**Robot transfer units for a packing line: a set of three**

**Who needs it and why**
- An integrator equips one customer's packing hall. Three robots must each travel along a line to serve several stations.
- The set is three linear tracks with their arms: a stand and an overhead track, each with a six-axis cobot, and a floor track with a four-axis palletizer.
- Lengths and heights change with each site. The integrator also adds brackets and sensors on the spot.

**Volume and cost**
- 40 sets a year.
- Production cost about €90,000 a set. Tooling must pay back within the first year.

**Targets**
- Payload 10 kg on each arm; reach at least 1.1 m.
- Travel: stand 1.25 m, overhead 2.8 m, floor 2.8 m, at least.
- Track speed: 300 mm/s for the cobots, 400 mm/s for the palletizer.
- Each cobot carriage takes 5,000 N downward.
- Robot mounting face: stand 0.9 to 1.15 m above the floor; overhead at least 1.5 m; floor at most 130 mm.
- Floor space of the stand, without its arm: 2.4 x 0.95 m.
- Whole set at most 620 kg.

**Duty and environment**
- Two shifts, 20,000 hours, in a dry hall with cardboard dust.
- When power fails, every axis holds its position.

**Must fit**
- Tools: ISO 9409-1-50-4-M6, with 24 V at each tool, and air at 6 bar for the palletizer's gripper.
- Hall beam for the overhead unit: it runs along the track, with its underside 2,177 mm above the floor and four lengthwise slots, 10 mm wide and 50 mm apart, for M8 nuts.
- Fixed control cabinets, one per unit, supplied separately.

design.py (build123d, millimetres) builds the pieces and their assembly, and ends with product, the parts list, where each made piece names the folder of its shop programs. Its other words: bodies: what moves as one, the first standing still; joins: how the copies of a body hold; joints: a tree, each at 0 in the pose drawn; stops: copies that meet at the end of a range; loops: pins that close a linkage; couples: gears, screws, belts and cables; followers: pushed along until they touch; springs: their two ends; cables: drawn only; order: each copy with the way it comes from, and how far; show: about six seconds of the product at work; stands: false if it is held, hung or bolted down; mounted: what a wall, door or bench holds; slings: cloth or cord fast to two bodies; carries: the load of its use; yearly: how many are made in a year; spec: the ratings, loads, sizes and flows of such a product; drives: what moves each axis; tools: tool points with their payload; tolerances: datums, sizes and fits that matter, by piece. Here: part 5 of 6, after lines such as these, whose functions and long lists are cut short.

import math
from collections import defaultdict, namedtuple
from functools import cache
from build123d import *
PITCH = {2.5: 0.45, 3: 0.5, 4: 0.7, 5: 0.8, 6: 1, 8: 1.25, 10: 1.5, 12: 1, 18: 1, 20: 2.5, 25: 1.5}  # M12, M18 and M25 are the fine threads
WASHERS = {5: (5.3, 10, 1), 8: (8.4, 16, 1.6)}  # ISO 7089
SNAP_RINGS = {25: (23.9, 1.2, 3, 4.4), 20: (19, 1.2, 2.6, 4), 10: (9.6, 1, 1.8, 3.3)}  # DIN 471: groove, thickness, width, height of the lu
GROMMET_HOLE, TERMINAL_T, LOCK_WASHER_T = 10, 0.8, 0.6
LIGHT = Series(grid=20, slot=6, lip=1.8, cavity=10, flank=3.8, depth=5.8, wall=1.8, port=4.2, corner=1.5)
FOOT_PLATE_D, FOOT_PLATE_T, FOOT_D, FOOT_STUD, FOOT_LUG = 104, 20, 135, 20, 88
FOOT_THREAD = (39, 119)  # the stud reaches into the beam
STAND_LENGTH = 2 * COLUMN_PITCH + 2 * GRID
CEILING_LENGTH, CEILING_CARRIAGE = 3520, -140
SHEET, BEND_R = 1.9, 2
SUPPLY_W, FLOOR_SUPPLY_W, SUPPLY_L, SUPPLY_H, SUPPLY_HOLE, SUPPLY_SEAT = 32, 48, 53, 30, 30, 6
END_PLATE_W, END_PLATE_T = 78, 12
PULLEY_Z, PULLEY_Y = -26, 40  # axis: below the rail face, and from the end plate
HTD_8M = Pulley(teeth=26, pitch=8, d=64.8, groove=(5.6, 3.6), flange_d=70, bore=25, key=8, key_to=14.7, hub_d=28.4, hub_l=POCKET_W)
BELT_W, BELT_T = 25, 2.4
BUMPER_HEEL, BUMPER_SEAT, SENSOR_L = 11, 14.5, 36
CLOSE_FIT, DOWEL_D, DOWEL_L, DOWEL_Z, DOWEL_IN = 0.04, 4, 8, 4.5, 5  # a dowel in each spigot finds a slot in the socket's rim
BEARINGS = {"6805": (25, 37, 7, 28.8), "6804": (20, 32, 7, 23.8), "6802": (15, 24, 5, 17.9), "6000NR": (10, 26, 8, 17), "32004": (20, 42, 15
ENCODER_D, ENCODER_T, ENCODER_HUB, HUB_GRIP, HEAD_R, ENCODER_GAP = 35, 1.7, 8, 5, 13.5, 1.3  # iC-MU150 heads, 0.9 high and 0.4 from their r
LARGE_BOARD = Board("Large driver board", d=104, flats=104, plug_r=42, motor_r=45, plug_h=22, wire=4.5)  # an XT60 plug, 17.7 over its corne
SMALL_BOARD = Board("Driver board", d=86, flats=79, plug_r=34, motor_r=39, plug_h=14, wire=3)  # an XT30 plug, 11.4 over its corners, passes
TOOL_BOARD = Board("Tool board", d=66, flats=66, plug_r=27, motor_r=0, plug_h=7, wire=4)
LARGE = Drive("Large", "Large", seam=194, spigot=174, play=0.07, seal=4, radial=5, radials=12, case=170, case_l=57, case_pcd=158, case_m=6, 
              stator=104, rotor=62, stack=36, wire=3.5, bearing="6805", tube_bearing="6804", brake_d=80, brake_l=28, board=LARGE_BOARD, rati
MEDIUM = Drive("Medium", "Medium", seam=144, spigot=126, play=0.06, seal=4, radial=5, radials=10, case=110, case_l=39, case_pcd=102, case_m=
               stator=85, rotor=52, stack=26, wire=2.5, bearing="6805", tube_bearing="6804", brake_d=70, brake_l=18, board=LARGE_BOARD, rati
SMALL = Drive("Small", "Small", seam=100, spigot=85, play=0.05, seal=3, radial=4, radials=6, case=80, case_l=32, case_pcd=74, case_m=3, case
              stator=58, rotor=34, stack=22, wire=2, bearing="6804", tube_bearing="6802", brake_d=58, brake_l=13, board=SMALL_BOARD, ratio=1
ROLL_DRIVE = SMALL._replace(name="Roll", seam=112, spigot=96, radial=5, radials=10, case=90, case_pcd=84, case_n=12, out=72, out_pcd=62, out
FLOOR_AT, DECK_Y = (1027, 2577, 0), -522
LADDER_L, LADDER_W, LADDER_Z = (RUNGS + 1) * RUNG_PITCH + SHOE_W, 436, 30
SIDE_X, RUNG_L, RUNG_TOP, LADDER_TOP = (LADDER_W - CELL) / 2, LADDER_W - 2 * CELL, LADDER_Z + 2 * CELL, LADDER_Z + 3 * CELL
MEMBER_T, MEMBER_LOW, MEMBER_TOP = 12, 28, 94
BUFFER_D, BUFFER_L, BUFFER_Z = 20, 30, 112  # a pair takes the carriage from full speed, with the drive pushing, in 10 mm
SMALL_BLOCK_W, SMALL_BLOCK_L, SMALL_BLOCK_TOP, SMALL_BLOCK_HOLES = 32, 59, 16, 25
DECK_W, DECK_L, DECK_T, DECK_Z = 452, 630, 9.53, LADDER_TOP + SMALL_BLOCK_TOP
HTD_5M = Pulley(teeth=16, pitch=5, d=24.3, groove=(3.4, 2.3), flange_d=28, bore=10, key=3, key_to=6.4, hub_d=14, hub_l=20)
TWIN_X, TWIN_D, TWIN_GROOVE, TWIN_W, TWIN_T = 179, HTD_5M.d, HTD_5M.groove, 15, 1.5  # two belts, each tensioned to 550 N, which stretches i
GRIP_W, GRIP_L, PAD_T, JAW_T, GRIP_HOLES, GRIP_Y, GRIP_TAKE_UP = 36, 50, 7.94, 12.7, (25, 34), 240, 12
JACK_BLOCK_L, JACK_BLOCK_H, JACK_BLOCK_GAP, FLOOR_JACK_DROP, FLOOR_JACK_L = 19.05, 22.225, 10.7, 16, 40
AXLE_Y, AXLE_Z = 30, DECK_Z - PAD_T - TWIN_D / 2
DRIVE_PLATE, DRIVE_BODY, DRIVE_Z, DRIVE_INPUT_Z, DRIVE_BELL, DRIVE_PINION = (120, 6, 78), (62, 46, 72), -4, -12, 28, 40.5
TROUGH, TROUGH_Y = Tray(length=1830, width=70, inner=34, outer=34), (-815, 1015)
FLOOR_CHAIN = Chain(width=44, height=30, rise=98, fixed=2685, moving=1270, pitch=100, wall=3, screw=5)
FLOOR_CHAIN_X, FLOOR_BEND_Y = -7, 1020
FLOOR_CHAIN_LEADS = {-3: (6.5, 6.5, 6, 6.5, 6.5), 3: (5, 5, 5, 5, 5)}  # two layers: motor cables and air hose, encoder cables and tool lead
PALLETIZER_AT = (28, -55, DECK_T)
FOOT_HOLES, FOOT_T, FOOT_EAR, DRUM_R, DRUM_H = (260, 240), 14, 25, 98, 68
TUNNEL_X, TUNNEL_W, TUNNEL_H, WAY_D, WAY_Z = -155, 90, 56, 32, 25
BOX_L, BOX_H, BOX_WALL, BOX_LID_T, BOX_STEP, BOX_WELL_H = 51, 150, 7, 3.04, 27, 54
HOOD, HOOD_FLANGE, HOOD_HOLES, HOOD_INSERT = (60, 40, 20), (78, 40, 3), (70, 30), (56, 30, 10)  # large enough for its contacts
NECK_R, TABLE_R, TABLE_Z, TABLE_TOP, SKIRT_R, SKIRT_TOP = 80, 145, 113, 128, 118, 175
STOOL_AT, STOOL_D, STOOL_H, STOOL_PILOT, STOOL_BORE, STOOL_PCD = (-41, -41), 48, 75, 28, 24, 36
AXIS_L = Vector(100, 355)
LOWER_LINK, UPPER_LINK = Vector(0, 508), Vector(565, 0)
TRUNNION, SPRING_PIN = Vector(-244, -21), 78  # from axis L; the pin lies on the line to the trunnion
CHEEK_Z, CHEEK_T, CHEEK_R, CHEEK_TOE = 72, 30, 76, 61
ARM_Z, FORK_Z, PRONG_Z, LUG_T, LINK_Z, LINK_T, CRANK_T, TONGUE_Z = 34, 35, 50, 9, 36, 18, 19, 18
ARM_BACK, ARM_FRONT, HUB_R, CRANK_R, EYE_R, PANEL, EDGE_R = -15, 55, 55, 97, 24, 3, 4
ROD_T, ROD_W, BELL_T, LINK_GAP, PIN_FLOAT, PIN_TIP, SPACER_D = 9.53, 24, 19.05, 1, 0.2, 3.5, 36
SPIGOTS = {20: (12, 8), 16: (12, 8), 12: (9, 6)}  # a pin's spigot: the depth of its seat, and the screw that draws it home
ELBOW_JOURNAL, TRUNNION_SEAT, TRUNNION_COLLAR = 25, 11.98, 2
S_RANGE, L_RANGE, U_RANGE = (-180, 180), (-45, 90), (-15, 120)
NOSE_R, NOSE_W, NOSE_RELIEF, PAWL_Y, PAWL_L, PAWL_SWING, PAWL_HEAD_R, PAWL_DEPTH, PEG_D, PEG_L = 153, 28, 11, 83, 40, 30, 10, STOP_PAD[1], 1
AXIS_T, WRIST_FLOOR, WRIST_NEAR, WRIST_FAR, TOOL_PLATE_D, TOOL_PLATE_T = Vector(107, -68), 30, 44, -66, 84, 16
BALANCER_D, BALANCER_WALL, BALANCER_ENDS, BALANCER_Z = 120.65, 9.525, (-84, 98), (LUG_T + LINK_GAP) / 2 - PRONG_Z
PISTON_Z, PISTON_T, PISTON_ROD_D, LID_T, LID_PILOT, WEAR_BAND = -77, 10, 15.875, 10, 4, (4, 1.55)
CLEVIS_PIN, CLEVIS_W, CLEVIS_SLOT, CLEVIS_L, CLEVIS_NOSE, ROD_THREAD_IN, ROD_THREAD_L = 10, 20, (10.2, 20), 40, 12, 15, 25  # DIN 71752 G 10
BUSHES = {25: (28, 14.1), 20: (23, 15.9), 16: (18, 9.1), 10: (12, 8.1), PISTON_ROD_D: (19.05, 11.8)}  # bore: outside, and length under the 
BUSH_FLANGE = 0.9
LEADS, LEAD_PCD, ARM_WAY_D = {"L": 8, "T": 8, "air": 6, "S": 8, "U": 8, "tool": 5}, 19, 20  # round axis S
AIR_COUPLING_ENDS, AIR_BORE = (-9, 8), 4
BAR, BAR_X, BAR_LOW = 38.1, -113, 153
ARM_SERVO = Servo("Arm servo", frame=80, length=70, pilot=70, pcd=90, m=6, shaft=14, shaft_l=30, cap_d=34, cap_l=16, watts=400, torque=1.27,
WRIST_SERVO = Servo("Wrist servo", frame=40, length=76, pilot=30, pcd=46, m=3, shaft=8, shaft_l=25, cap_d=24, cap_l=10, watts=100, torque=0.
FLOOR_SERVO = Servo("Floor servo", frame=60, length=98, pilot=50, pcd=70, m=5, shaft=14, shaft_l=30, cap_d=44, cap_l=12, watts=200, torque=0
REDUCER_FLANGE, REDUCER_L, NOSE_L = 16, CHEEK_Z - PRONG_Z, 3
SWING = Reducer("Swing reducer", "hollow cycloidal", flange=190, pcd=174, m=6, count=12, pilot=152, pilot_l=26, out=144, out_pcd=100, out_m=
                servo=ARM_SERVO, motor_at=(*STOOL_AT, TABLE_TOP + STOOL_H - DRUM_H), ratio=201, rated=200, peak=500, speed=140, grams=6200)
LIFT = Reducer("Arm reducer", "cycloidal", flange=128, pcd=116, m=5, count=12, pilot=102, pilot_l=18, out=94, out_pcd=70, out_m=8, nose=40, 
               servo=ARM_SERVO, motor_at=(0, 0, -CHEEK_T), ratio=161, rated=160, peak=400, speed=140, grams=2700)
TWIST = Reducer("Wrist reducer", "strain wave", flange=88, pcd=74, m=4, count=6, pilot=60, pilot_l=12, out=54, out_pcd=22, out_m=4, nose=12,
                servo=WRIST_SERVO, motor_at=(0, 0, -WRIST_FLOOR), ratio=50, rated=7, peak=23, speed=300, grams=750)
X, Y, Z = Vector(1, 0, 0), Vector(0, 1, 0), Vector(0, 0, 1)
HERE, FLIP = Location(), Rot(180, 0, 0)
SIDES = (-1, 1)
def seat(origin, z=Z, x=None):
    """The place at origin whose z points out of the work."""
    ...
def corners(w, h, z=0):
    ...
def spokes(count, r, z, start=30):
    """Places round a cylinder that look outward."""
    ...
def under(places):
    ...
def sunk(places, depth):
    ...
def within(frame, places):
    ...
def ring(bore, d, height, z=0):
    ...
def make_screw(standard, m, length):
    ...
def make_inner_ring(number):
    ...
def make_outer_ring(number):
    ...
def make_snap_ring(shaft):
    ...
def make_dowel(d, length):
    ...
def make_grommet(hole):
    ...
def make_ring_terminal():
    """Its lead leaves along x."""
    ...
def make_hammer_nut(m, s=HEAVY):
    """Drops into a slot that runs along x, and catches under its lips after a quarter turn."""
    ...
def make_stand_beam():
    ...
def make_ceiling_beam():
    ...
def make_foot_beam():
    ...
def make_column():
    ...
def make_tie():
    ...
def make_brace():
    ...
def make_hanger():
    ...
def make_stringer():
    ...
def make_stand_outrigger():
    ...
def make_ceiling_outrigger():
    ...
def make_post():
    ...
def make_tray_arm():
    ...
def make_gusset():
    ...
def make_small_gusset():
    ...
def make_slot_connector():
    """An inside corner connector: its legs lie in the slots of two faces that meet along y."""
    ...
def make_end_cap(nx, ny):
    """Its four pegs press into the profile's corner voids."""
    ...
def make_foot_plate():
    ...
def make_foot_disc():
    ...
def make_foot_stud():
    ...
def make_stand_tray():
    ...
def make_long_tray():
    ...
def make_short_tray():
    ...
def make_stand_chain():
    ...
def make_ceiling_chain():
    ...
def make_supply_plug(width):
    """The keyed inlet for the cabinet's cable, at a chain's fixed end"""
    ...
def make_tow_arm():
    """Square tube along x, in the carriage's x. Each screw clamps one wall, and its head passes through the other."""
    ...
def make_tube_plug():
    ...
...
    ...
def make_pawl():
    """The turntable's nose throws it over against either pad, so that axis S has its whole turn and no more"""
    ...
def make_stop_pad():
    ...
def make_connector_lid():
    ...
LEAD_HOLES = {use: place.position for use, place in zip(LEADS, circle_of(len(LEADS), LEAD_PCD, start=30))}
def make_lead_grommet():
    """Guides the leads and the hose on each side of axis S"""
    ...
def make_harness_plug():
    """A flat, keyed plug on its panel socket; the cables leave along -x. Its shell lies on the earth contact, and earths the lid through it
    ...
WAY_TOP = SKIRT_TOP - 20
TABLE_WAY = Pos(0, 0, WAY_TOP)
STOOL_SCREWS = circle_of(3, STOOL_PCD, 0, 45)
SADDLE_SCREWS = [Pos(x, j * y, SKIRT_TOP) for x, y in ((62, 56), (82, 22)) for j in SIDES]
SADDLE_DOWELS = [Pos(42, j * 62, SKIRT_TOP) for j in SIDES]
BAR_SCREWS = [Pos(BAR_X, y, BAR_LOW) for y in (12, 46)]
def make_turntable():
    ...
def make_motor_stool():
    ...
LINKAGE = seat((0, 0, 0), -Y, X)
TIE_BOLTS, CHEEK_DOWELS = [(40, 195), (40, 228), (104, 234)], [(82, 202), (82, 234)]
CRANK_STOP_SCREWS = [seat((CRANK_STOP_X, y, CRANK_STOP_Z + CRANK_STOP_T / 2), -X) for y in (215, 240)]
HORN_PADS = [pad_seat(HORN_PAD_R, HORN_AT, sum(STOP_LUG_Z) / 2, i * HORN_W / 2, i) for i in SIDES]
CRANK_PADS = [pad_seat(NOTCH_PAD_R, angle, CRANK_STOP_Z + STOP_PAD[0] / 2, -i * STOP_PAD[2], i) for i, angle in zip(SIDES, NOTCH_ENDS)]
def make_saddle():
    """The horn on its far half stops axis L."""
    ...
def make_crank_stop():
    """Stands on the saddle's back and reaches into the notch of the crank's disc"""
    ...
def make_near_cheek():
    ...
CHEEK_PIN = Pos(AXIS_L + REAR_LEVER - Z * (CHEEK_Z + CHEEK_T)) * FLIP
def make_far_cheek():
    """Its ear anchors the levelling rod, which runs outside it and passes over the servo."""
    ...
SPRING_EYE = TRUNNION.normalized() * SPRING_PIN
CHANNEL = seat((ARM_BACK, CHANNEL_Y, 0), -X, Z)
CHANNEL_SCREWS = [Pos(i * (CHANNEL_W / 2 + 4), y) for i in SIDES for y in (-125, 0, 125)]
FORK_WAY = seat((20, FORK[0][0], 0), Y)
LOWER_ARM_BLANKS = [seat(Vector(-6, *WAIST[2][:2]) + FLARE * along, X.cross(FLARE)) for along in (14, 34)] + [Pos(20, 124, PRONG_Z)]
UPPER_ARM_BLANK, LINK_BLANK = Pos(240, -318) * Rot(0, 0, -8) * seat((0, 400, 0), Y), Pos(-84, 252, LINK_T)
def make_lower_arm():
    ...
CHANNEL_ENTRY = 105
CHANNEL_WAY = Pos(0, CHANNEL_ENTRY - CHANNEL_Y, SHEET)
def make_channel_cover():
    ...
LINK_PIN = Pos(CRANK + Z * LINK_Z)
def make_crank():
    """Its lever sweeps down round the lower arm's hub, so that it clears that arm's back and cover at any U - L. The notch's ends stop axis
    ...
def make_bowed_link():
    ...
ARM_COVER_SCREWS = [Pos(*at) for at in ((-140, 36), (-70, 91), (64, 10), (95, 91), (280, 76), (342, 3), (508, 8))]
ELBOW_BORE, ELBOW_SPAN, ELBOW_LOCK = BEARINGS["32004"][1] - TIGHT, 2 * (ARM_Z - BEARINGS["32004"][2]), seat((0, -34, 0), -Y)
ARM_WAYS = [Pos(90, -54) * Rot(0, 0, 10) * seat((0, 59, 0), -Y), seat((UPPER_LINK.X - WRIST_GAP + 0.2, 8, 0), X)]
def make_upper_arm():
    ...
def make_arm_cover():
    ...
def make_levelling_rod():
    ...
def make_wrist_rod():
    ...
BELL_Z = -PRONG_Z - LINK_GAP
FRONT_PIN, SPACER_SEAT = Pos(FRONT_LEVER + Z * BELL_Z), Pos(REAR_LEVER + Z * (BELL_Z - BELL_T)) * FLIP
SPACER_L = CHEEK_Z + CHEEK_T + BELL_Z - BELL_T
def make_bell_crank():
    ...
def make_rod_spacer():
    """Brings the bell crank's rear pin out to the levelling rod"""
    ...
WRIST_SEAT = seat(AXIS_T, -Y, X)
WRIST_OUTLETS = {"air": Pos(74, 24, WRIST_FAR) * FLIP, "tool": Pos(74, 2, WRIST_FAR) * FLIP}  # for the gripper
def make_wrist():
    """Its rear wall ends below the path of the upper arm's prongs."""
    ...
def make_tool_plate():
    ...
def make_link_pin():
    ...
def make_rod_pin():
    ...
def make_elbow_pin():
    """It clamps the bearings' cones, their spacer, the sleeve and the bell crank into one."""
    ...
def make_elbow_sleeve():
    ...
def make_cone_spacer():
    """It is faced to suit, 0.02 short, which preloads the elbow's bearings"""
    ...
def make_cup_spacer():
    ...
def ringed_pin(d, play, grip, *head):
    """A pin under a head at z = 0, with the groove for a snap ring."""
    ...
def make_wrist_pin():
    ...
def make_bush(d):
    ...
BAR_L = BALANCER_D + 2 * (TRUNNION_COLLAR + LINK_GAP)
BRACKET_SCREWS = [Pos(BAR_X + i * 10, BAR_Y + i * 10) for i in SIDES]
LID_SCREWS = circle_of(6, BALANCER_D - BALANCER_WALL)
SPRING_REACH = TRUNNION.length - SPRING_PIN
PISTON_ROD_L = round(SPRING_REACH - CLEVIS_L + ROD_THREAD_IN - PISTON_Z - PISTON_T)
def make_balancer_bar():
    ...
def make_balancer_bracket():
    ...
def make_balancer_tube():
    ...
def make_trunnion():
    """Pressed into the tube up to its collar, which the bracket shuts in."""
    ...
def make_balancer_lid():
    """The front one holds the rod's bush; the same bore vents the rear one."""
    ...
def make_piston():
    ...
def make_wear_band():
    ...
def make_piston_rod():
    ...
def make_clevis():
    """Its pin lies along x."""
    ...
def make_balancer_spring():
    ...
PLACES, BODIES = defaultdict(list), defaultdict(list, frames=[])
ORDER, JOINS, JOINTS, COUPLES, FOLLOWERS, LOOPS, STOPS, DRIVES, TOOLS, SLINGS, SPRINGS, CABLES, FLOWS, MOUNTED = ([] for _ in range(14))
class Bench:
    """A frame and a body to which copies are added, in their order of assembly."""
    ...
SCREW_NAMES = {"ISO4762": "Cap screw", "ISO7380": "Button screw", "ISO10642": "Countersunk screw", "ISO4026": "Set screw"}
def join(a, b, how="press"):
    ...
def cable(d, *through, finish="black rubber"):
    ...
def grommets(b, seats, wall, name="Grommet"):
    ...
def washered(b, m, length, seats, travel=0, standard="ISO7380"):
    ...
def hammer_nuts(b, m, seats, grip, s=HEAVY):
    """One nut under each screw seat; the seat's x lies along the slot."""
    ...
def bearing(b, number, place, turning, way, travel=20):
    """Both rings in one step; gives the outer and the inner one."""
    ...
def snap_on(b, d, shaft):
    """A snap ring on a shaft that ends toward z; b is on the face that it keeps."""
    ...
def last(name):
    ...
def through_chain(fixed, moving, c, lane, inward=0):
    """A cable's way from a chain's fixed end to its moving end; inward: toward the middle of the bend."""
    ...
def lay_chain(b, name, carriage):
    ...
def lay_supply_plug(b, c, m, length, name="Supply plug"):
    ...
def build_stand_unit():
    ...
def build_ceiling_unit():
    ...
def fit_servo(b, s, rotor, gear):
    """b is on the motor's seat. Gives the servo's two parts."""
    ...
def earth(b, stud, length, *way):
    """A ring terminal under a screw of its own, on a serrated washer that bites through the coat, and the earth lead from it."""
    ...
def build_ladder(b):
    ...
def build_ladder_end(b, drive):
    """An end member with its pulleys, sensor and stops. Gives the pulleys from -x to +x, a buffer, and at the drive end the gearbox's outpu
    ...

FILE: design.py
def build_floor_track(b):
    """Gives the palletizer's bench on the deck's top, and the deck."""
    build_ladder(b)
    deck = b.at(Pos(0, DECK_Y, DECK_Z), "floor carriage")
    for block in SMALL_BLOCKS[::-1]:
        deck.put("Small guide block", block * Pos(0, 0, -SMALL_BLOCK_TOP), -Y, LADDER_L / 2 + DECK_Y + DECK_L / 2)
    near, far = (b.at(Rot(0, 0, turn) * Pos(0, -LADDER_L / 2 - MEMBER_T - AXLE_Y, AXLE_Z)) for turn in (0, 180))
    pulleys, first_stop, (wheel, pinion) = build_ladder_end(near, True)
    idlers, second_stop, _ = build_ladder_end(far, False)
    motor = near.at(FLOOR_MOTOR)
    servo = fit_servo(motor, FLOOR_SERVO, "floor rotor", pinion)
    plug = servo_plug(FLOOR_SERVO)
    cable(7, motor.via(plug, X), near.via((-110, AXLE_Y + DRIVE_BELL + plug.Z, 10 - AXLE_Z), -X), near.via((-180, AXLE_Y + DRIVE_BELL + plug.Z, 4 - AXLE_Z), -X))
    troughs = [b.at(Pos(-TROUGH.width / 2, y, RUNG_TOP)) for y in TROUGH_Y]
    for t, seats in zip(troughs, TROUGH_SCREWS):
        hammer_nuts(t, 5, seats, SHEET, LIGHT)
        t.put("Trough")
        washered(t, 5, 8, seats, 45)
    belts = [b.put("Floor belt", Pos(i * TWIN_X, 0, AXLE_Z), in_place="threaded") for i in SIDES]
    jaws = [deck.put("Belt jaw", grip * Pos(0, 0, -PAD_T - JAW_T), X * -grip.position.X) for grip in GRIPS]
    deck.insert("Belt pad", within(Pos(0, 0, -PAD_T), GRIPS))
    deck.screws(4, 12, [grip * screw for grip in GRIPS for screw in corners(*GRIP_HOLES, -4.5)])
    g = deck.aside()
    plate = g.put("Deck")
    g.step([g.note("Striker", place) for place in DECK_STRIKERS], -Z)
    g.screws(6, 16, sunk(DECK_STRIKER_SCREWS, 0.2), "ISO10642")
    deck.take(g, "deck")
    deck.screws(3, 10, sunk(DECK_SCREWS, 3))
    for grip, place in zip(GRIPS, JACK_BLOCKS):
        deck.put("Jack block", place, path=[deck.way(Z * -(PAD_T + 1)), deck.way(X * -place.position.X * 0.22), deck.way(Y * place.position.Y * 0.25), deck.way(Z * 60)])
        deck.screws(5, 20, grip_screws([place], DECK_T - 0.2), "ISO10642")
        deck.screws(6, FLOOR_JACK_L, [grip * seat((0, GRIP_L / 2 + FLOOR_JACK_L, -FLOOR_JACK_DROP), Y)], "ISO4026")
        deck.insert("Thin nut M6", [place * seat((0, JACK_BLOCK_L / 2, -FLOOR_JACK_DROP), Y, X)], 20)
    washered(deck, 5, 18, grip_screws(GRIPS, DECK_T))
    c, lay = FLOOR_CHAIN, b.at(Pos(FLOOR_CHAIN_X, FLOOR_BEND_Y, RUNG_TOP + SHEET))
    lay_chain(lay, "Floor chain", deck)
    troughs[0].screws(5, 12, sunk(TROUGH_CHAIN_SCREWS, -c.wall), "ISO7380", 45)
    lay_supply_plug(lay, c, 5, 16, "Floor supply plug")
    troughs[0].insert("Nut M5", under(sunk(TROUGH_CHAIN_SCREWS + TROUGH_SUPPLY_SCREW, SHEET)), 12)
    deck.screws(4, 12, sunk(DECK_CHAIN_SCREWS, -c.wall), "ISO7380", 45)
    towed, base = lay.at(body=deck.body), deck.at(Pos(*PALLETIZER_AT))
    socket = Vector(TUNNEL_X - BOX_PLUG.position.Z - HOOD[2] / 2 - 1, HOOD[0] / 2, BOX_PLUG.position.Y)
    bends = [Vector(0, y, z + c.height / 2) for y, z in FLOOR_CHAIN_SAG[1:]]
    for inward, sizes in FLOOR_CHAIN_LEADS.items():
        for lane, size in zip(range(-14, 15, 7), sizes):
            runs = [towed.via(end + (lane, 0, -inward) + (second - first).normalized() * along, second - first) for first, second in zip(bends, bends[1:]) for end, along in ((first, 20), (second, -20))]
            entry = socket + (inward, 0, lane)
            cable(size, *through_chain(lay, towed, c, lane, inward)[:4], *runs, base.via(entry + Y * 60, -Y), base.via(entry, -Y))

    stroke = LADDER_L / 2 + MEMBER_T - BUFFER_L - DECK_L / 2
    b.joint("floor track", deck.body, Y, "slide", range=[-stroke - DECK_Y, stroke - DECK_Y])
    near.joint("floor pulley", "floor pulley", X)
    stops("floor track", [i * stroke - DECK_Y for i in SIDES], plate, (first_stop, second_stop))
    COUPLES.append({"follows": "floor pulley", "drive": "floor track", "ratio": -360 / (HTD_5M.teeth * HTD_5M.pitch), "between": [pulleys[0], jaws[0]], "belt": belts[0]})
    COUPLES.extend({"follows": f"floor idler {n}", "drive": "floor pulley", "between": [idler, pulley], "belt": belt} for n, idler, pulley, belt in zip((1, 2), idlers, pulleys[::-1], belts[::-1]))
    COUPLES.append({"follows": "floor rotor", "drive": "floor pulley", "ratio": 10, "between": [pinion, wheel], "unit": True})
    DRIVES.append({"joint": "floor track", "by": servo, "rated": 400, "peak": 1100, "speed": 400, "brake": True})
    return base, plate


def fit_reducer(b, g, output, joint, plug_turn):
    """b is on the wall that carries it. Gives the function that fits its servo later, which gives the end of that servo's cable."""
    motor = b.at(motor_seat(g) * Rot(0, 0, plug_turn), output if g.motor_at[2] > 0 else b.body)
    _, carrier, gear = b.step([b.note(f"{g.name} case"), b.at(body=output).note(f"{g.name} output"), motor.at(body=f"{joint} rotor").note(f"{g.name} input")], Z, 35)
    b.screws(g.m, 25, case_screws(g, REDUCER_FLANGE))
    COUPLES.append({"follows": f"{joint} rotor", "drive": joint, "ratio": g.ratio, "between": [gear, carrier], "unit": True})

    def power(steps):
        servo = fit_servo(motor.aside(steps), g.servo, f"{joint} rotor", gear)
        DRIVES.append({"joint": joint, "by": servo, "rated": g.rated, "peak": g.peak, "speed": g.speed, "brake": True})
        return motor.via(servo_plug(g.servo), -X)

    return power


def bushed(b, name, d, seats, place=HERE):
    """A link with its bushes, on a side bench; each seat looks out at the flange."""
    g = b.aside()
    link = g.put(name, place)
    for bush in g.insert(f"Bush {d}", seats, 20):
        join(bush, link)
    return g


def draw_home(b, face, spigot, thickness):
    """The screw that goes into a pin from behind its seat."""
    depth, m = SPIGOTS[spigot]
    b.screws(m, 5 * round((thickness - depth + 14) / 5), under(sunk([face], thickness - 0.2)), "ISO10642")


def pin_down(b, name, face, holder, thickness):
    """A shouldered pin through the link that lies over face, into its seat in the holder."""
    join(b.insert(name, [face], 35)[0], last(holder))
    draw_home(b, face, 16 if name == "Link pin" else 12, thickness)


def stop_pads(b, seats, holder):
    return [join(pad, holder, "glue") for pad in b.insert("Stop pad", seats, 10)]


def stops(joint, limits, striker, pads):
    STOPS.extend({"joint": joint, "at": limit, "between": [striker, pad]} for limit, pad in zip(limits, pads))


def build_balancer(plane):
    """plane is the turntable's bench in the linkage's plane."""
    ear, along = AXIS_L + TRUNNION, -TRUNNION.normalized()
    can = plane.at(seat(ear + Z * BALANCER_Z, along, Z), "balancer").aside()
    tube = can.put("Balancer tube")
    front, rear = can.at(Pos(0, 0, BALANCER_ENDS[1])), can.at(Pos(0, 0, BALANCER_ENDS[0]) * FLIP)
    for trunnion in can.insert("Trunnion", spokes(2, BALANCER_D / 2, 0, 0), 15):
        join(trunnion, tube)
    front.take(bushed(front, "Balancer lid", PISTON_ROD_D, [Pos(0, 0, -LID_PILOT) * FLIP]), "balancer lid")
    front.screws(4, 16, within(Pos(0, 0, LID_T - 4.5), LID_SCREWS), travel=25)
    spring = can.put("Balancer spring", Pos(0, 0, PISTON_Z + PISTON_T), -Z, 190)
    r = can.at(Pos(0, 0, PISTON_Z), "balancer rod").aside()
    r.put("Piston")
    r.put("Wear band", in_place="wound")
    r.put("Piston rod", Pos(0, 0, PISTON_T))
    r.screws(8, 25, [FLIP])
    can.take(r, "balancer piston", -Z, 240)
    rear.put("Balancer lid")  # a puller on the rod's thread holds the spring in meanwhile
    rear.screws(4, 16, within(Pos(0, 0, LID_T - 4.5), LID_SCREWS), travel=25)
    end = can.at(Pos(0, 0, SPRING_REACH), r.body)
    end.put("Thin nut M10", Pos(0, 0, -CLEVIS_L) * FLIP)
    end.put("Clevis")
    g = plane.aside()
    g.put("Balancer bar")
    g.take(can, "balancer can", Y, 150)
    for i in SIDES:
        face = BALANCER_Z + i * BAR_L / 2
        outward = seat(ear + Z * face, Z * i, X)
        g.take(bushed(g, "Balancer bracket", 16, [outward * FLIP], Pos(0, 0, face - ROD_T * (i < 0))), f"balancer bracket {(i + 3) // 2}", Z * i)
        g.screws(8, 20, [place * seat((0, 0, face + i * ROD_T), Z * i, X) for place in BRACKET_SCREWS], "ISO7380")
    plane.take(g, "balancer", -X, 220)
    plane.at(LINKAGE.inverse()).screws(8, 35, within(Pos(0, 0, BAR - 15), BAR_SCREWS), travel=55)
    pin_at = plane.at(Pos(AXIS_L + SPRING_EYE + Z * BALANCER_Z), "palletizer lower arm")
    fork = pin_at.at(body=r.body)
    clevis_pin = fork.put("Clevis pin", Pos(0, 0, CLEVIS_W / 2), path=[fork.way(Z * 28), fork.way(Vector(-30, 100)), fork.way(Z * 300)])
    snap_on(fork.at(Pos(0, 0, -CLEVIS_W / 2 - PIN_FLOAT) * FLIP), CLEVIS_PIN, clevis_pin)
    plane.at(Pos(ear + Z * BALANCER_Z)).joint(can.body, can.body)
    can.joint(r.body, r.body, Z, "slide", range=[-3, 92])  # no stops: the lower arm sets the stroke
    LOOPS.append({"between": [r.body, pin_at.body], "at": pin_at.point(0, 0, 0), "axis": plane.way(Z)})
    SPRINGS.append({"copy": spring, "from": [r.body, r.point(0, 0, PISTON_T)], "to": [can.body, front.point(0, 0, -LID_PILOT)]})


def build_connector_box(base):
    box = base.at(seat((TUNNEL_X, 0, 0), -X, -Y))
    g = box.aside()
    housing = g.put("Connector box")
    grommets(g, [BOX_WAY * Rot(0, 0, -90)], housing, "Lead grommet")
    pads = stop_pads(g, PAWL_PADS, housing)
    pawl = bushed(g.at(PAWL_SEAT * Pos(0, 0, LINK_GAP) * Rot(0, 0, PAWL_SWING), "palletizer pawl"), "Pawl", 16, [FLIP])
    peg = join(pawl.put("Dowel 12x20", Pos(0, PAWL_L)), last("Pawl"))
    g.take(pawl, pawl.body, -Z)
    pin_down(g, "Rod pin", PAWL_SEAT, "Connector box", BOX_STEP - PAWL_DEPTH)
    box.take(g, "connector box")
    base.screws(8, 20, sunk(BOX_SCREWS, -BOX_WALL), travel=70)
    box.at(PAWL_SEAT).joint(pawl.body, pawl.body, -Z, range=[0, 2 * PAWL_SWING])
    stops(pawl.body, (0, 2 * PAWL_SWING), last("Pawl"), pads)
    FOLLOWERS.append({"joint": pawl.body, "between": [peg, "Turntable-1"], "pushed": True})
    earth(box, BOX_EARTH, 8, box.via((20, BOX_PLUG.position.Y + 10, BOX_PLUG.position.Z - HOOD_INSERT[2]), Z))
    g = box.aside()
    g.put("Connector lid")
    g.insert("Harness plug", [BOX_PLUG])
    g.screws(3, 6, within(BOX_PLUG, corners(*HOOD_HOLES, HOOD_FLANGE[2])), "ISO7380")
    box.take(g, "connector lid")
    box.screws(3, 8, sunk(BOX_LID_SCREWS, -BOX_LID_T), "ISO7380")


def build_palletizer(base, deck):
    for dowel in base.insert("Dowel 6x16", within(Pos(0, 0, -9), FOOT_DOWELS)):
        join(dowel, deck)
    base.put("Palletizer base")
    base.screws(8, 16, corners(*FOOT_HOLES, FOOT_T - 7), travel=30)
    build_connector_box(base)

    table = base.at(body="palletizer turntable")
    servos = [fit_reducer(base.at(Pos(0, 0, DRUM_H)), SWING, table.body, "palletizer S", -90)]
    disc = table.put("Turntable", travel=120)
    table.screws(8, 40, output_screws(SWING, TABLE_TOP - 10), travel=52)
    grommets(table, [TABLE_WAY], disc, "Lead grommet")
    stool = table.at(Pos(*STOOL_AT, TABLE_TOP))
    stool.put("Motor stool", travel=80)
    stool.screws(4, 40, sunk(STOOL_SCREWS, -30), travel=92)
    base.joint("palletizer S", table.body, range=S_RANGE)
    for dowel in table.insert("Dowel 6x16", sunk(SADDLE_DOWELS, 9)):
        join(dowel, disc)
    plane = table.at(LINKAGE)
    g = plane.aside()
    saddle = g.put("Saddle")
    stops("palletizer L", L_RANGE, "Lower arm-1", stop_pads(g, HORN_PADS, saddle))
    plane.take(g, "saddle", Y)
    table.screws(8, 40, sunk(SADDLE_SCREWS, -25), travel=95)
    for dowel in plane.insert("Dowel 6x16", [Pos(*at) * side * Pos(0, 0, CHEEK_Z - 8) for at in CHEEK_DOWELS for side in (HERE, FLIP)]):
        join(dowel, saddle)

    lower, crank = (plane.at(Pos(AXIS_L), f"palletizer {link}") for link in ("lower arm", "crank"))
    for side, link, joint, cheek, piece, grip, screw in ((HERE, lower, "L", "Far cheek", "Lower arm", 20, 35), (FLIP, crank, "U", "Near cheek", "Crank", PRONG_Z - LINK_Z, 25)):
        wall, g = plane.at(Pos(AXIS_L) * side * Pos(0, 0, -CHEEK_Z)), plane.aside()
        g.put(cheek)
        servos.append(fit_reducer(wall.aside(g.steps), LIFT, link.body, f"palletizer {joint}", 180))
        link.aside(g.steps).put(piece, way=Z if link is lower else -Z)
        if link is lower:
            join(link.aside(g.steps).put(f"Bush {CLEVIS_PIN}", Pos(SPRING_EYE + Z * (LUG_T - PRONG_Z))), last(piece))
        wall.at(body=link.body).aside(g.steps).screws(8, screw, output_screws(LIFT, REDUCER_L + grip), travel=105)
        wall.take(g, f"palletizer {joint} side", -Z, 12)
    plane.screws(8, 180, [Pos(*at, 10 - CHEEK_Z - CHEEK_T) * FLIP for at in TIE_BOLTS], travel=195)
    g = plane.aside()
    stops("palletizer U", U_RANGE, last("Crank"), stop_pads(g, CRANK_PADS, g.put("Crank stop")))
    plane.take(g, "crank stop", -X, 60)
    plane.screws(8, 40, sunk(CRANK_STOP_SCREWS, 0.2), "ISO10642")
    # L and U limit each other, as on any parallel-link arm: the controller keeps U - L between -75 and 60 degrees, so each reaches its ends only as the other follows.
    plane.at(Pos(AXIS_L)).joint("palletizer L", lower.body, -Z, range=L_RANGE, after={"palletizer U": 15})
    plane.at(Pos(AXIS_L)).joint("palletizer U", crank.body, -Z, range=U_RANGE, after={"palletizer L": 60})
    plugs = [power(base.steps) for power in servos]

    elbow = AXIS_L + LOWER_LINK
    bell, upper = (plane.at(Pos(elbow), f"palletizer {link}") for link in ("bell crank", "upper arm"))
    channel = lower.at(CHANNEL)
    grommets(lower, [FORK_WAY], last("Lower arm"), "Arm grommet")
    grommets(channel, [CHANNEL_WAY], channel.put("Channel cover"), "Arm grommet")
    channel.screws(3, 8, sunk(CHANNEL_SCREWS, -SHEET), "ISO7380")
    lower.insert("Blanking screw", LOWER_ARM_BLANKS, 12)
    for bush in lower.insert(f"Bush {ELBOW_JOURNAL}", [Pos(LOWER_LINK) * side * Pos(0, 0, PRONG_Z) for side in (HERE, FLIP)], 20):
        join(bush, last("Lower arm"))
    g = bushed(upper, "Upper arm", 20, [Pos(UPPER_LINK) * side * Pos(0, 0, ARM_Z) for side in (HERE, FLIP)])
    g.put("Cup spacer", travel=60)
    g.screws(6, 12, [seat((0, 0.05 - BEARINGS["32004"][1] / 2 - 12, 0), -Y)], "ISO4026")
    g.at(body=bell.body).put("Cone spacer", travel=60)
    rings = [bearing(g.at(side), "32004", Pos(0, 0, ELBOW_SPAN / 2), bell.body, Z) for side in (HERE, FLIP)]  # back to back; each bears 27 kN standing, and gets 7 at most
    grommets(g, ARM_WAYS, last("Upper arm"), "Arm grommet")
    g.insert("Blanking screw", [UPPER_ARM_BLANK], 12)
    cover = g.at(Pos(0, 0, PANEL - ARM_Z))
    cover.put("Arm cover", way=-Z)
    cover.screws(3, 8, under(sunk(ARM_COVER_SCREWS, SHEET)), "ISO7380")
    upper.take(g, upper.body, Y, 80)
    axle = bell.put("Elbow pin", Pos(0, 0, ARM_Z), travel=120)
    bell.put("Elbow sleeve", Pos(0, 0, BELL_Z), -Z)
    for outer, inner in rings:
        join(outer, last("Upper arm")), join(inner, axle)
    link, level, wrist_rod = (plane.at(body=f"palletizer {name}") for name in ("link", "levelling rod", "wrist rod"))
    front_pivots, link_pivots, rear_pivots = (sunk([Pos(at) * face for at in ends], -LINK_GAP) for face, ends in (
        (FRONT_PIN, (elbow, elbow + UPPER_LINK)), (LINK_PIN, (AXIS_L, elbow)), (CHEEK_PIN, (ORIGIN, LOWER_LINK))))
    g = bell.aside(bushed(wrist_rod, "Wrist rod", 16, under(front_pivots), front_pivots[0] * Rot(0, 0, -90)).steps)
    join(g.put("Bell crank", way=-Z), axle)
    pin_down(g, "Rod pin", FRONT_PIN, "Bell crank", BELL_T)
    join(g.insert("Rod spacer", [SPACER_SEAT])[0], last("Bell crank"))
    g.take(bushed(level, "Levelling rod", 16, under(rear_pivots), rear_pivots[1]), level.body, -Z)
    pin_down(g, "Rod pin", SPACER_SEAT * Pos(0, 0, SPACER_L), "Rod spacer", BELL_T + SPACER_L)
    bell.take(g, bell.body, -Z)
    draw_home(bell, Pos(0, 0, BELL_Z), 20, BELL_T)

    wrist = upper.at(Pos(UPPER_LINK), "palletizer wrist")
    g = wrist.aside()
    g.put("Wrist")
    g.insert("Air coupling", [WRIST_OUTLETS["air"]])
    inlet, outlet = (g.at(WRIST_OUTLETS["air"]).point(0, 0, z / 2) for z in AIR_COUPLING_ENDS)
    FLOWS.append({"of": "air", "bar": 6, "in": inlet, "out": outlet, "bore": AIR_BORE})
    g.insert("Tool socket", [WRIST_OUTLETS["tool"]])
    plugs.append(fit_reducer(g.at(WRIST_SEAT), TWIST, "palletizer flange", "palletizer T", 180)(g.steps))
    tool = g.at(WRIST_SEAT * Pos(0, 0, REDUCER_L), "palletizer flange")
    TOOLS.append({"on": tool.put("Tool plate"), "at": tool.point(0, 0, TOOL_PLATE_T), "payload_kg": 10})
    tool.screws(TWIST.out_m, 14, output_screws(TWIST, TOOL_PLATE_T - 10), travel=30)
    wrist.take(g, wrist.body, X, 70)
    wrist.at(WRIST_SEAT).joint("palletizer T", tool.body, range=[-360, 360])
    wrist_pin = join(wrist.put("Wrist pin", Pos(0, 0, ARM_Z + LINK_GAP), travel=80), last("Wrist"))
    snap_on(wrist.at(FLIP * Pos(0, 0, ARM_Z + LINK_GAP)), 20, wrist_pin)
    pin_down(wrist, "Rod pin", FRONT_PIN, "Wrist", BELL_Z - WRIST_FAR)

    g = bushed(link, "Bowed link", 20, under(link_pivots), link_pivots[0])
    g.insert("Blanking screw", [link_pivots[0] * LINK_BLANK], 12)
    link.take(g, link.body, -X, 50)
    pin_down(crank, "Link pin", LINK_PIN, "Crank", CRANK_T)
    pin_down(upper, "Link pin", LINK_PIN, "Upper arm", LINK_Z + ARM_Z - PANEL)
    pin_down(plane, "Rod pin", CHEEK_PIN, "Far cheek", CHEEK_T)
    build_balancer(plane)

    for on, moves, pivot in ((lower, bell, Pos(elbow)), (bell, upper, Pos(elbow)), (upper, wrist, Pos(elbow + UPPER_LINK)),
                             (crank, link, link_pivots[0]), (plane, level, rear_pivots[0] * FLIP), (bell, wrist_rod, front_pivots[0])):
        plane.at(pivot, on.body).joint(moves.body, moves.body)
    for first, second, pivot in ((link, upper, link_pivots[1]), (level, bell, rear_pivots[1]), (wrist_rod, wrist, front_pivots[1])):
        LOOPS.append({"between": [first.body, second.body], "at": plane.point(pivot.position), "axis": plane.way(Z)})
    lay_harness(base, table, lower, upper, wrist, dict(zip("SLUT", plugs)))


def lay_harness(base, table, lower, upper, wrist, plugs):
    """From the harness plug through axis S to the servos and the gripper's outlets.
    What goes to the wrist has a slack loop behind axis L, and waves in both arms that feed the elbow and the wrist."""
    plane, entry, (mouth, nose) = table.at(LINKAGE), Vector(ARM_BACK, CHANNEL_ENTRY), (Plane(place) for place in ARM_WAYS)
    bundle = [(plane, (-30, 190, -10), -X), (plane, (-61, 221, -10), Y), (plane, (-30, 252, -10), X), (plane, (6, 288, -4), Y), (plane, AXIS_L + (-90, 40), Y),
              (lower, entry - X * 25, X), (lower, entry + X * 4, X), *[(lower, (x, CHANNEL_ENTRY + 31 + 54 * k), Y) for k, x in enumerate((20, -4, 38, -4, 20))],
              (lower, FORK_WAY.position + Y * 5, Y), *[(upper, mouth.offset(z).origin, -mouth.z_dir) for z in (6, -18)], (upper, (125, 70), X), (upper, (215, 22), X), (upper, (305, 52), X),
              *[(upper, nose.offset(z).origin, X) for z in (-23, 2)], (wrist, (0, 35), X)]

    def in_bundle(side, z):
        return [b.via(Vector(at) + Z.cross(along) * side + Z * z, along) for b, at, along in bundle]

    def outlet(use):
        x, y, z = WRIST_OUTLETS[use].position
        return [wrist.via((x - 20, y, -8), X), wrist.via((x, y, -28), -Z), wrist.via((x, y, z + 9), -Z)]

    ways = {"S": [table.via((-12.5, -34, 184), -Y), table.via((-14, -90, 184), -Y), table.via((-34, -118, 226), (-1, 0, 2)), plugs["S"]],
            "L": [table.via((10, 20, 215), (0, 1, 1)), table.via((12, 125, 315), (0, 1, 1)), plugs["L"]],
            "U": [table.via((-4, -36, 184), -Y), table.via((-4, -75, 184), -Y), table.via((8, -108, 220), (0, -1, 3)), table.via((18, -140, 320), (0, -1, 3)), plugs["U"]],
            "T": [*in_bundle(0, 3.5), wrist.via((55, 20, 0), X), plugs["T"]],
            "air": in_bundle(3, -3) + outlet("air"),
            "tool": in_bundle(-3, -3) + outlet("tool")}
    for use, (x, y, _) in LEAD_HOLES.items():
        run = [(TUNNEL_X - BOX_PLUG.position.Z + HOOD_INSERT[2], BOX_PLUG.position.Y), (TUNNEL_X - BOX_WALL - 2, WAY_Z), (TUNNEL_X, WAY_Z)]
        cable(LEADS[use], *[base.via((u, -y, z - x), X) for u, z in run], base.via((x - 28, y, 13 - x), X), base.via((x, y, 41 - x), Z), table.via((x, y, WAY_TOP + 2), Z), *ways[use], finish="#a9b2c9 rubber")


def build_floor_unit():
    build_palletizer(*build_floor_track(Bench(Pos(*FLOOR_AT))))


# ================================================================ list of pieces
def made(make, material, finish, **more):
    return make, {"folder": make.__name__.removeprefix("make_"), "material": material, "finish": finish, **more}


def bought(name, make, *sizes, **more):
    return lambda: make(*sizes), {"bought": name, **more}


EXTRUDED, MACHINED, FOLDED, CAST, SHAFT_STEEL = "aluminium 6063-T6", "aluminium 6061-T6", "aluminium 5052-H32", "aluminium A356", "steel C45"
MILD, STAINLESS = "mild steel S235", "stainless steel 420"
NATURAL, BLACK, ARM_COLOUR = "aluminium", "black anodised", "#a9b2c9 paint"
STEEL, DARK, NYLON = dict(material="steel", finish="steel"), dict(material="steel", finish="black paint"), dict(material="PA6", finish="black plastic")
GUIDE = "profile rail guide size 25"
GEARBOX = "planetary gearbox 5:1, frame 110, 50 N m, keyed 14 mm shaft"
TRACK_MOTOR = "closed-loop stepper motor NEMA 42, 8 N m, 48 V 7.5 A, keyed 14 mm shaft, with encoder and 24 V brake"

OTHER_BEARINGS = {"6000NR": "sealed ball bearing 6000 NR, with stop ring", "32004": "sealed tapered roller bearing 32004"}
LEVELLER = "levelling foot M20 x 80, disc 135 with anchor lug"

PIECES = {
    **{name: made(make, EXTRUDED, NATURAL) for name, make in {
        "Stand beam": make_stand_beam, "Ceiling beam": make_ceiling_beam, "Foot beam": make_foot_beam, "Column": make_column, "Tie": make_tie, "Brace": make_brace,
        "Hanger": make_hanger, "Stringer": make_stringer, "Stand outrigger": make_stand_outrigger, "Ceiling outrigger": make_ceiling_outrigger, "Post": make_post,
        "Tray arm": make_tray_arm, "Gusset": make_gusset, "Small gusset": make_small_gusset, "Tow arm": make_tow_arm}.items()},
    **{name: made(make, MACHINED, NATURAL) for name, make in {
        "Foot plate": make_foot_plate, "Carriage plate": make_carriage_plate, "Belt holder": make_belt_holder, "End plate": make_end_plate}.items()},
    **{name: made(make, MACHINED, BLACK) for name, make in {"Pulley block": make_pulley_block, "Bearing cover": make_bearing_cover, "Gearbox flange": make_gearbox_flange}.items()},
    **{name: made(make, FOLDED, NATURAL) for name, make in {"Stand tray": make_stand_tray, "Long tray": make_long_tray, "Short tray": make_short_tray}.items()},
    **{name: made(make, MILD, "zinc steel") for name, make in {
        "Tow plate": make_tow_plate, "Tow bracket": make_tow_bracket, "Clamp plate": make_clamp_plate, "Striker": make_striker}.items()},
    "Pulley shaft": made(make_pulley_shaft, SHAFT_STEEL, "blackened steel"),
    "Black bumper": made(make_bumper, "acetal (POM)", "black plastic"),
    "Grey bumper": made(make_bumper, "acetal (POM)", "grey plastic"),
    **{name: made(make, CAST, ARM_COLOUR) for name, make in {
        "Shoulder housing": make_shoulder_housing, "Elbow housing": make_elbow_housing, "Roll housing": make_roll_housing, "Wrist housing": make_wrist_housing,
        "Forearm": make_forearm}.items()},
    **{name: made(make, MACHINED, ARM_COLOUR) for name, make in {
        "Adapter": make_adapter, "Lower cone": make_lower_cone, "Upper cone": make_upper_cone, "Arm tube": make_arm_tube,
        "Tool flange": make_tool_flange, "Cobot base": make_cobot_base}.items()},
    **{name: made(make, "PA12", ARM_COLOUR) for name, make in {
        "Shoulder cap": make_shoulder_cap, "Elbow cap": make_elbow_cap, "Roll cap": make_roll_cap, "Wrist cap": make_wrist_cap, "Cockpit cap": make_cockpit_cap,
        "Socket bezel": make_socket_bezel}.items()},
    **{name: made(make, "TPE", "#b8c0d4 plastic") for name, make in {"Large band": make_large_band, "Medium band": make_medium_band, "Roll band": make_roll_band, "Small band": make_small_band}.items()},
    "Board carrier": made(make_board_carrier, MACHINED, NATURAL),
    **{b.name: made(make, "FR4", "green plastic") for b, make in ((LARGE_BOARD, make_large_driver_board), (SMALL_BOARD, make_driver_board), (TOOL_BOARD, make_tool_board))},
    **{name: made(make, MACHINED, NATURAL) for name, make in {"Large encoder hub": make_large_encoder_hub, "Small encoder hub": make_small_encoder_hub}.items()},
    "Hammer nut M8": bought("hammer nut M8, slot 10", make_hammer_nut, 8, **STEEL),
    "Hammer nut M6": bought("hammer nut M6, slot 10", make_hammer_nut, 6, **STEEL),
    "Slot connector": bought("inside corner connector, slot 10", make_slot_connector, **STEEL),
    "End cap": bought("profile end cap 100 x 50", make_end_cap, 2, 1, **NYLON),
    "Large end cap": bought("profile end cap 100 x 100, black", make_end_cap, 2, 2, **NYLON),
    "Grey end cap": bought("profile end cap 100 x 100, grey", make_end_cap, 2, 2, material="PA6", finish="grey plastic"),
    "Tube plug": bought("plug for 1 1/4 inch square tube", make_tube_plug, **NYLON),
    "Foot disc": bought(LEVELLER, make_foot_disc, material="zinc", finish="chrome", grams=650),
    "Foot stud": bought(LEVELLER, make_foot_stud, material="steel", finish="blackened steel"),
    "Stand rail": bought(GUIDE, make_rail, STAND_LENGTH, **STEEL),
    "Ceiling rail": bought(GUIDE, make_rail, CEILING_LENGTH, **STEEL),
    "Guide block": bought(GUIDE, make_guide_block, **STEEL, grams=510),
    **{f"{name} belt": bought(f"timing belt HTD 8M x 25, polyurethane with steel cords, for a {length} beam", make_belt, length + 2 * (END_PLATE_T + PULLEY_Y), material="TPU", finish="white plastic")
       for name, length in (("Stand", STAND_LENGTH), ("Ceiling", CEILING_LENGTH))},
    "Stand chain": bought("closed energy chain 112 x 45, R70, with end brackets", make_stand_chain, **NYLON),
    "Ceiling chain": bought("closed energy chain 75 x 34, R42, with end brackets", make_ceiling_chain, **NYLON),
    "Supply plug": bought("power supply inlet plug, 48 V, 4 contacts of 30 A and 6 for signals, keyed", make_supply_plug, SUPPLY_W, **NYLON, grams=60),
    "Key": bought("parallel key DIN 6885 A 8 x 5 x 22", make_key, **STEEL),
    "Pulley": bought("timing pulley HTD 8M, 26 teeth, for a belt of 25, flanged, keyed bore 25", make_pulley, HTD_8M, BELT_W, material="steel", finish="blackened steel"),
    **{f"Snap ring {d}": bought(f"retaining ring DIN 471 {d} x {sizes[1]}", make_snap_ring, d, material="spring steel", finish="blackened steel", flexible=True) for d, sizes in SNAP_RINGS.items()},
    "Dowel 6x16": bought("ISO2338 6x16", make_dowel, 6, 16),
    "Dowel 4x8": bought("ISO2338 4x8", make_dowel, DOWEL_D, DOWEL_L),
    "Tube pin": bought("ISO2338 4x8", make_dowel, DOWEL_D, DOWEL_L, finish=ARM_COLOUR),
    "Insert M3": bought("INSERT M3x4", ring, 3, 4, 4, -4),
    "End sensor": bought("inductive sensor M18 x 1, short, non-flush, range 12, 24 V PNP", make_sensor, 18, SENSOR_L, material="brass", finish="nickel", grams=45),
    "Sensor nut": bought("jam nut M18 x 1", make_jam_nut, 18, 24, 4, material="brass", finish="black paint"),
    "Grommet": bought("push-in cable grommet, hole 10, bore 8", make_grommet, GROMMET_HOLE, material="rubber NBR", finish="black rubber"),
    **{f"Washer M{m}": bought(f"ISO7089 M{m}", ring, *sizes) for m, sizes in WASHERS.items()},
    "Gearbox": bought(GEARBOX, make_gearbox, **DARK, grams=2700),
    "Gearbox output": bought(GEARBOX, make_gearbox_output, **STEEL, grams=800),
    "Gearbox input": bought(GEARBOX, make_gearbox_input, **STEEL, grams=200),
    "Track motor": bought(TRACK_MOTOR, make_track_motor, **DARK, grams=3500),
    "Track motor rotor": bought(TRACK_MOTOR, make_track_rotor, **STEEL, grams=1000),
    "Base plug": bought("angled hybrid connector, 48 V, 4 contacts of 30 A and 6 for signals, keyed, with M25 panel socket", make_base_plug, material="zinc", finish=ARM_COLOUR, grams=180),
    "Tool socket": bought("panel socket M12, 5 poles, 60 V 4 A", make_tool_socket, material="brass", finish="nickel", grams=12),
    "Keypad": bought("self-adhesive membrane keypad, 5 keys, with lead and plug", make_keypad, material="PET", finish="#c4cadb plastic"),
    **{f"Bearing {number} {part}": bought(OTHER_BEARINGS[number], make, number, **STEEL) if number in OTHER_BEARINGS else bought(f"BEARING {number}", make, number)
       for number in BEARINGS for part, make in (("inner", make_inner_ring), ("outer", make_outer_ring))},
}
for d, gear, flange, can in (
        (LARGE, (40, 2250, 2200, 640), make_large_output_flange, make_large_motor_can),
        (MEDIUM, (25, 620, 660, 190), make_medium_output_flange, make_medium_motor_can),
        (ROLL_DRIVE, (20, 360, 350, 100), make_roll_output_flange, make_roll_motor_can),
        (SMALL, (17, 250, 240, 70), make_small_output_flange, make_small_motor_can)):
    reducer = f"strain wave reducer size {gear[0]}, {d.ratio}:1, high-torque series, hollow, with crossed-roller bearing and two-channel torque sensor 5 V"
    PIECES |= {f"{d.name} {part}": entry for part, entry in {
        "output flange": made(flange, MACHINED, NATURAL),
        "motor can": made(can, MACHINED, NATURAL),
        "reducer case": bought(reducer, make_reducer_case, d, **STEEL, grams=gear[1]),
        "reducer output": bought(reducer, make_reducer_output, d, **STEEL, grams=gear[2]),
        "wave generator": bought(reducer, make_wave_generator, d, **STEEL, grams=gear[3]),
        "seal": bought(f"rotary lip seal {d.spigot} x {d.spigot + 2 * d.seal} x 5", make_seal, d, material="rubber NBR", finish="black rubber"),
    }.items()}
for d, watts, hold, shield, tube, shaft in (
        (LARGE, 950, 6, make_large_end_shield, make_large_cable_tube, make_large_rotor_shaft),
        (MEDIUM, 570, 2, make_medium_end_shield, make_medium_cable_tube, make_medium_rotor_shaft),
        (SMALL, 230, 0.7, make_small_end_shield, make_small_cable_tube, make_small_rotor_shaft)):
    motor = f"frameless servo motor {d.stator} x {d.stack}, 48 V {watts} W"
    brake = f"spring-applied brake 48 V, {hold} N m"
    encoder = f"axial nonius encoder ring {ENCODER_D}, 32 and 31 pole pairs"
    PIECES |= {f"{d.name} {part}": entry for part, entry in {
        "end shield": made(shield, MACHINED, NATURAL),
        "cable tube": made(tube, MACHINED, NATURAL),
        "rotor shaft": made(shaft, SHAFT_STEEL, "steel"),
        "stator": bought(motor, make_stator, d, material="steel", finish="copper", grams=round(d.stack * (d.stator ** 2 - d.rotor ** 2) / 230, -1)),
        "rotor": bought(motor, make_rotor, d, **STEEL, grams=round(d.stack * d.rotor ** 2 / 380, -1)),
        "brake": bought(brake, make_brake, d, **DARK, grams=round(d.brake_l * d.brake_d ** 2 / 300, -1)),
        "brake disc": bought(brake, make_brake_disc, d, **STEEL, grams=35),
        "motor encoder ring": bought(f"{encoder}, bore {d.tube + 1}", make_motor_encoder, d, **DARK),
        "output encoder ring": bought(f"{encoder}, on a set-screw hub of bore {d.tube}", make_output_encoder, d, **DARK),
    }.items()}

SMALL_GUIDE = "miniature profile rail guide MGN15H"
FLOOR_PLUG = "keyed rectangular connector, 12 contacts 250 V 10 A and earth, 30 for signals, one for air"
ANGLE_GEARBOX = "hypoid right-angle gearbox 10:1, 20 N m, keyed hollow shaft 10"
PIECES |= {
    **{name: made(make, EXTRUDED, NATURAL) for name, make in {"Ladder side": make_ladder_side, "Rung": make_rung}.items()},
    **{name: made(make, MACHINED, NATURAL) for name, make in {
        "Floor foot": make_floor_foot, "Drive member": make_drive_member, "Idler member": make_idler_member, "Deck": make_deck}.items()},
    "Small pulley block": made(make_small_pulley_block, MACHINED, BLACK),
    "Trough": made(make_trough, FOLDED, NATURAL),
    "Stop plate": made(make_stop_plate, MILD, "blackened steel"),
    "Belt pad": made(make_belt_pad, MILD, "zinc steel"),
    "Belt jaw": made(make_belt_jaw, MILD, "zinc steel"),
    "Jack block": made(make_jack_block, MILD, "zinc steel"),
    "Sensor bracket": made(make_sensor_bracket, FOLDED, NATURAL),
    "Cross shaft": made(make_cross_shaft, STAINLESS, "stainless steel"),
    "Idler axle": made(make_idler_axle, STAINLESS, "stainless steel"),
    **{name: made(make, MACHINED, ARM_COLOUR) for name, make in {
        "Palletizer base": make_palletizer_base, "Connector box": make_connector_box, "Turntable": make_turntable, "Motor stool": make_motor_stool, "Saddle": make_saddle,
        "Near cheek": make_near_cheek, "Far cheek": make_far_cheek, "Lower arm": make_lower_arm, "Crank": make_crank, "Bowed link": make_bowed_link, "Upper arm": make_upper_arm,
        "Levelling rod": make_levelling_rod, "Wrist rod": make_wrist_rod, "Bell crank": make_bell_crank, "Wrist": make_wrist, "Tool plate": make_tool_plate,
        "Balancer bar": make_balancer_bar, "Balancer bracket": make_balancer_bracket, "Balancer tube": make_balancer_tube, "Balancer lid": make_balancer_lid,
        "Crank stop": make_crank_stop, "Rod spacer": make_rod_spacer}.items()},
    **{name: made(make, FOLDED, ARM_COLOUR) for name, make in {"Connector lid": make_connector_lid, "Channel cover": make_channel_cover, "Arm cover": make_arm_cover}.items()},
    **{name: made(make, SHAFT_STEEL, ARM_COLOUR) for name, make in {
        "Link pin": make_link_pin, "Elbow pin": make_elbow_pin, "Wrist pin": make_wrist_pin, "Rod pin": make_rod_pin, "Trunnion": make_trunnion}.items()},
    **{name: made(make, SHAFT_STEEL, "steel") for name, make in {"Elbow sleeve": make_elbow_sleeve, "Cone spacer": make_cone_spacer, "Cup spacer": make_cup_spacer}.items()},
    "Pawl": made(make_pawl, MILD, ARM_COLOUR),
    "Piston": made(make_piston, MACHINED, NATURAL),
    "Piston rod": made(make_piston_rod, SHAFT_STEEL, "chrome"),
    "Balancer spring": made(make_balancer_spring, "spring steel", "blackened steel"),
    "Hammer nut M5": bought("hammer nut M5, slot 6", make_hammer_nut, 5, LIGHT, **STEEL),
    "Hammer nut M3": bought("hammer nut M3, slot 6", make_hammer_nut, 3, LIGHT, **STEEL),
    "Nut M5": bought("ISO4032 M5", make_jam_nut, 5, 8, 4.7),
    "Floor rail": bought(SMALL_GUIDE, make_small_rail, **STEEL),
    "Small guide block": bought(SMALL_GUIDE, make_small_guide_block, **STEEL, grams=92),
    "Floor belt": bought("timing belt HTD 5M x 15, polyurethane with steel cords", make_belt, LADDER_L + 2 * (MEMBER_T + AXLE_Y), TWIN_D, TWIN_W, TWIN_T, material="TPU", finish="white plastic"),
    "Floor chain": bought("self-guiding gliding energy chain 44 x 30, R49, with end brackets", make_floor_chain, **NYLON),
    "Small pulley": bought("timing pulley HTD 5M, 16 teeth, for a belt of 15, flanged, keyed bore 10", make_pulley, HTD_5M, TWIN_W, **STEEL),
    "Small key": bought("parallel key DIN 6885 A 3 x 3 x 12", make_small_key, **STEEL),
    "Thin nut M6": bought("ISO4035 M6", make_jam_nut, 6, 10, 3.2),
    "Buffer": bought("polyurethane buffer 20 x 30, 80 Shore A, with M5 insert", make_buffer, material="rubber PUR", finish="black rubber"),
    "Angle gearbox": bought(ANGLE_GEARBOX, make_angle_gearbox, material="aluminium", finish="black paint", grams=900),
    "Angle gearbox output": bought(ANGLE_GEARBOX, make_angle_gearbox_output, **STEEL, grams=200),
    "Angle gearbox input": bought(ANGLE_GEARBOX, make_input_gear, FLOOR_SERVO, DRIVE_PINION, **STEEL, grams=80),
    "Harness plug": bought(f"angled {FLOOR_PLUG}, with panel socket", make_harness_plug, material="zinc", finish=ARM_COLOUR, grams=220),
    "Floor supply plug": bought(f"power supply inlet, {FLOOR_PLUG}", make_supply_plug, FLOOR_SUPPLY_W, **NYLON, grams=110),
    "Air coupling": bought("push-in bulkhead coupling M12 x 1 for 6 mm hose", make_air_coupling, material="brass", finish="nickel", grams=12),
    "Blanking screw": bought("ISO4762 M6x8", make_screw, "ISO4762", 6, 8, finish=ARM_COLOUR),
    "Dowel 12x20": bought("ISO2338 12x20", make_dowel, PEG_D, PEG_L),
    "Stop pad": bought("polyurethane stop pad 20 x 12 x 8, 95 Shore A", make_stop_pad, material="rubber PUR", finish="black rubber"),
    "Arm grommet": bought("push-in cable grommet, hole 20, bore 16", make_grommet, ARM_WAY_D, material="rubber NBR", finish="black rubber"),
    "Ring terminal": bought("crimp ring terminal M5 for the earth lead, 2.5 mm2", make_ring_terminal, material="copper", finish="nickel"),
    "Lock washer": bought("serrated lock washer DIN 6798 A 5.3", ring, *WASHERS[5][:2], LOCK_WASHER_T, material="spring steel", finish="zinc steel"),
    "Lead grommet": bought("multi-hole cable grommet for 4 x 8, 6 and 5 mm, hole 32", make_lead_grommet, material="rubber NBR", finish="black rubber"),
    "Thin nut M10": bought("ISO4035 M10", make_jam_nut, 10, 16, 5),
    "Clevis": bought("clevis DIN 71752 G 10 x 20, M10", make_clevis, material="steel", finish="zinc steel"),
    "Clevis pin": bought("hardened clevis pin 10 x 20, grooved", ringed_pin, CLEVIS_PIN, 0.02, CLEVIS_W + PIN_FLOAT, (14, 2), **STEEL),
    "Wear band": bought("piston guide strip 4 x 1.55, PTFE with bronze, cut from the roll", make_wear_band, material="PTFE", finish="brown plastic", flexible=True),
    **{f"Bush {d}": bought(f"flanged plain bush {d} x {outside} x {length + BUSH_FLANGE:.3g}, bronze with PTFE", make_bush, d, material="bronze", finish="bronze") for d, (outside, length) in BUSHES.items()},
}
for s in (ARM_SERVO, WRIST_SERVO, FLOOR_SERVO):
    motor = f"servo motor frame {s.frame}, 200 V {s.watts} W, {s.torque} N m, with absolute encoder and 24 V brake"
    PIECES[s.name] = bought(motor, make_servo, s, material="aluminium", finish="black paint" if s is FLOOR_SERVO else ARM_COLOUR, grams=0.8 * s.grams)
    PIECES[f"{s.name} rotor"] = bought(motor, make_servo_rotor, s, **STEEL, grams=0.2 * s.grams)
for g in (SWING, LIFT, TWIST):
    reducer = f"{g.kind} reducer {g.ratio}:1, {g.rated} N m, sealed, with main bearing"
    PIECES[f"{g.name} case"] = bought(reducer, make_gear_case, g, material="steel", finish=ARM_COLOUR, grams=0.4 * g.grams)
    PIECES[f"{g.name} output"] = bought(reducer, make_gear_output, g, **STEEL, grams=0.55 * g.grams)
    PIECES[f"{g.name} input"] = bought(reducer, make_input_gear, g.servo, input_reach(g), **STEEL)


@cache
def shape(name):
    return PIECES[name][0]()


def copies(name):
    return [place * shape(name) for place in PLACES[name]]


def entry(name):
    """A piece's line in the product, with the threads that its function notes."""
    line = PIECES[name][1]
    threads = [{"male": False, "d": b.d, "pitch": PITCH[b.d], "from": b.at, "to": b.at + b.along * b.depth} for b in shape(name).bores if b.kind == "tap"]
    threads += [{"male": True, "d": m, "pitch": PITCH[m], "from": [0, 0, start], "to": [0, 0, end]} for m, start, end in STUDS.get(name, [])]
    return {**line, "threads": threads} if threads else line


STUDS = {"Foot stud": [(FOOT_STUD, *FOOT_THREAD)], "End sensor": [(18, SENSOR_L, 0)], "Base plug": [(25, 0, -12)], "Tool socket": [(12, 0, -9)],
         "Air coupling": [(12, 0, AIR_COUPLING_ENDS[0])], "Piston rod": [(10, PISTON_ROD_L - ROD_THREAD_L + 3, PISTON_ROD_L)]}

# Each arm reaches down to pick, lifts while its track carries it along, and sets down further on: track, then the axes from the base out.
WORK_CYCLE = (((-150, -20, -12, 12, 0, 0, 40), (-300, 20, 12, -12, -18, 10, 45), (500, 10, 30, 35, -10)),
              ((-550, -55, 25, 15, 25, -20, -30), (500, -30, -8, 45, 30, -35, -45), (-250, -20, -10, -5, 45)),
              ((-900, -80, -10, 25, 0, -15, -90), (1300, -70, 15, 20, -18, 15, -90), (-1000, -60, 35, 45, 150)))


def motion(stand, ceiling, floor):
    names = [f"{unit} {axis}" for unit in ("stand", "ceiling") for axis in ("track", *(f"axis {n}" for n in range(1, 7)))]
    return dict(zip(names + ["floor track"] + [f"palletizer {axis}" for axis in "SLUT"], stand + ceiling + floor))


if __name__ == "__main__":
    build_stand_unit()
    build_ceiling_unit()
    build_floor_unit()
    for screw in list(PLACES):
        for standard, kind in SCREW_NAMES.items():
            if screw.startswith(kind):
                size = screw.split()[-1]
                PIECES[screw] = bought(f"{standard} {size}", make_screw, standard, *map(int, size[1:].split("x")))
    assembly = Compound(children=[
        *copies("Foot beam"),  # Foot beam
        *copies("Hammer nut M8"),  # Hammer nut M8
        *copies("Foot plate"),  # Foot plate
        *copies("Foot disc"),  # Foot disc
        *copies("Foot stud"),  # Foot stud
        *copies("Large end cap"),  # Large end cap
        *copies("Grey end cap"),  # Grey end cap
        *copies("Column"),  # Column
        *copies("Gusset"),  # Gusset
        *copies("Tie"),  # Tie
        *copies("Brace"),  # Brace
        *copies("Slot connector"),  # Slot connector
        *copies("Stand beam"),  # Stand beam
        *copies("Small gusset"),  # Small gusset
        *copies("Stand outrigger"),  # Stand outrigger
        *copies("End cap"),  # End cap
        *copies("Hammer nut M6"),  # Hammer nut M6
        *copies("Stand tray"),  # Stand tray
        *copies("Stand rail"),  # Stand rail
        *copies("Guide block"),  # Guide block
        *copies("End plate"),  # End plate
        *copies("Pulley block"),  # Pulley block
        *copies("Pulley"),  # Pulley
        *copies("Pulley shaft"),  # Pulley shaft
        *copies("Bearing 6805 outer"),  # Bearing 6805 outer
        *copies("Bearing 6805 inner"),  # Bearing 6805 inner
        *copies("Key"),  # Key
        *copies("Snap ring 25"),  # Snap ring 25
        *copies("Bearing cover"),  # Bearing cover
        *copies("Stand belt"),  # Stand belt
        *copies("Clamp plate"),  # Clamp plate
        *copies("Belt holder"),  # Belt holder
        *copies("Black bumper"),  # Black bumper
        *copies("End sensor"),  # End sensor
        *copies("Sensor nut"),  # Sensor nut
        *copies("Washer M8"),  # Washer M8
        *copies("Gearbox flange"),  # Gearbox flange
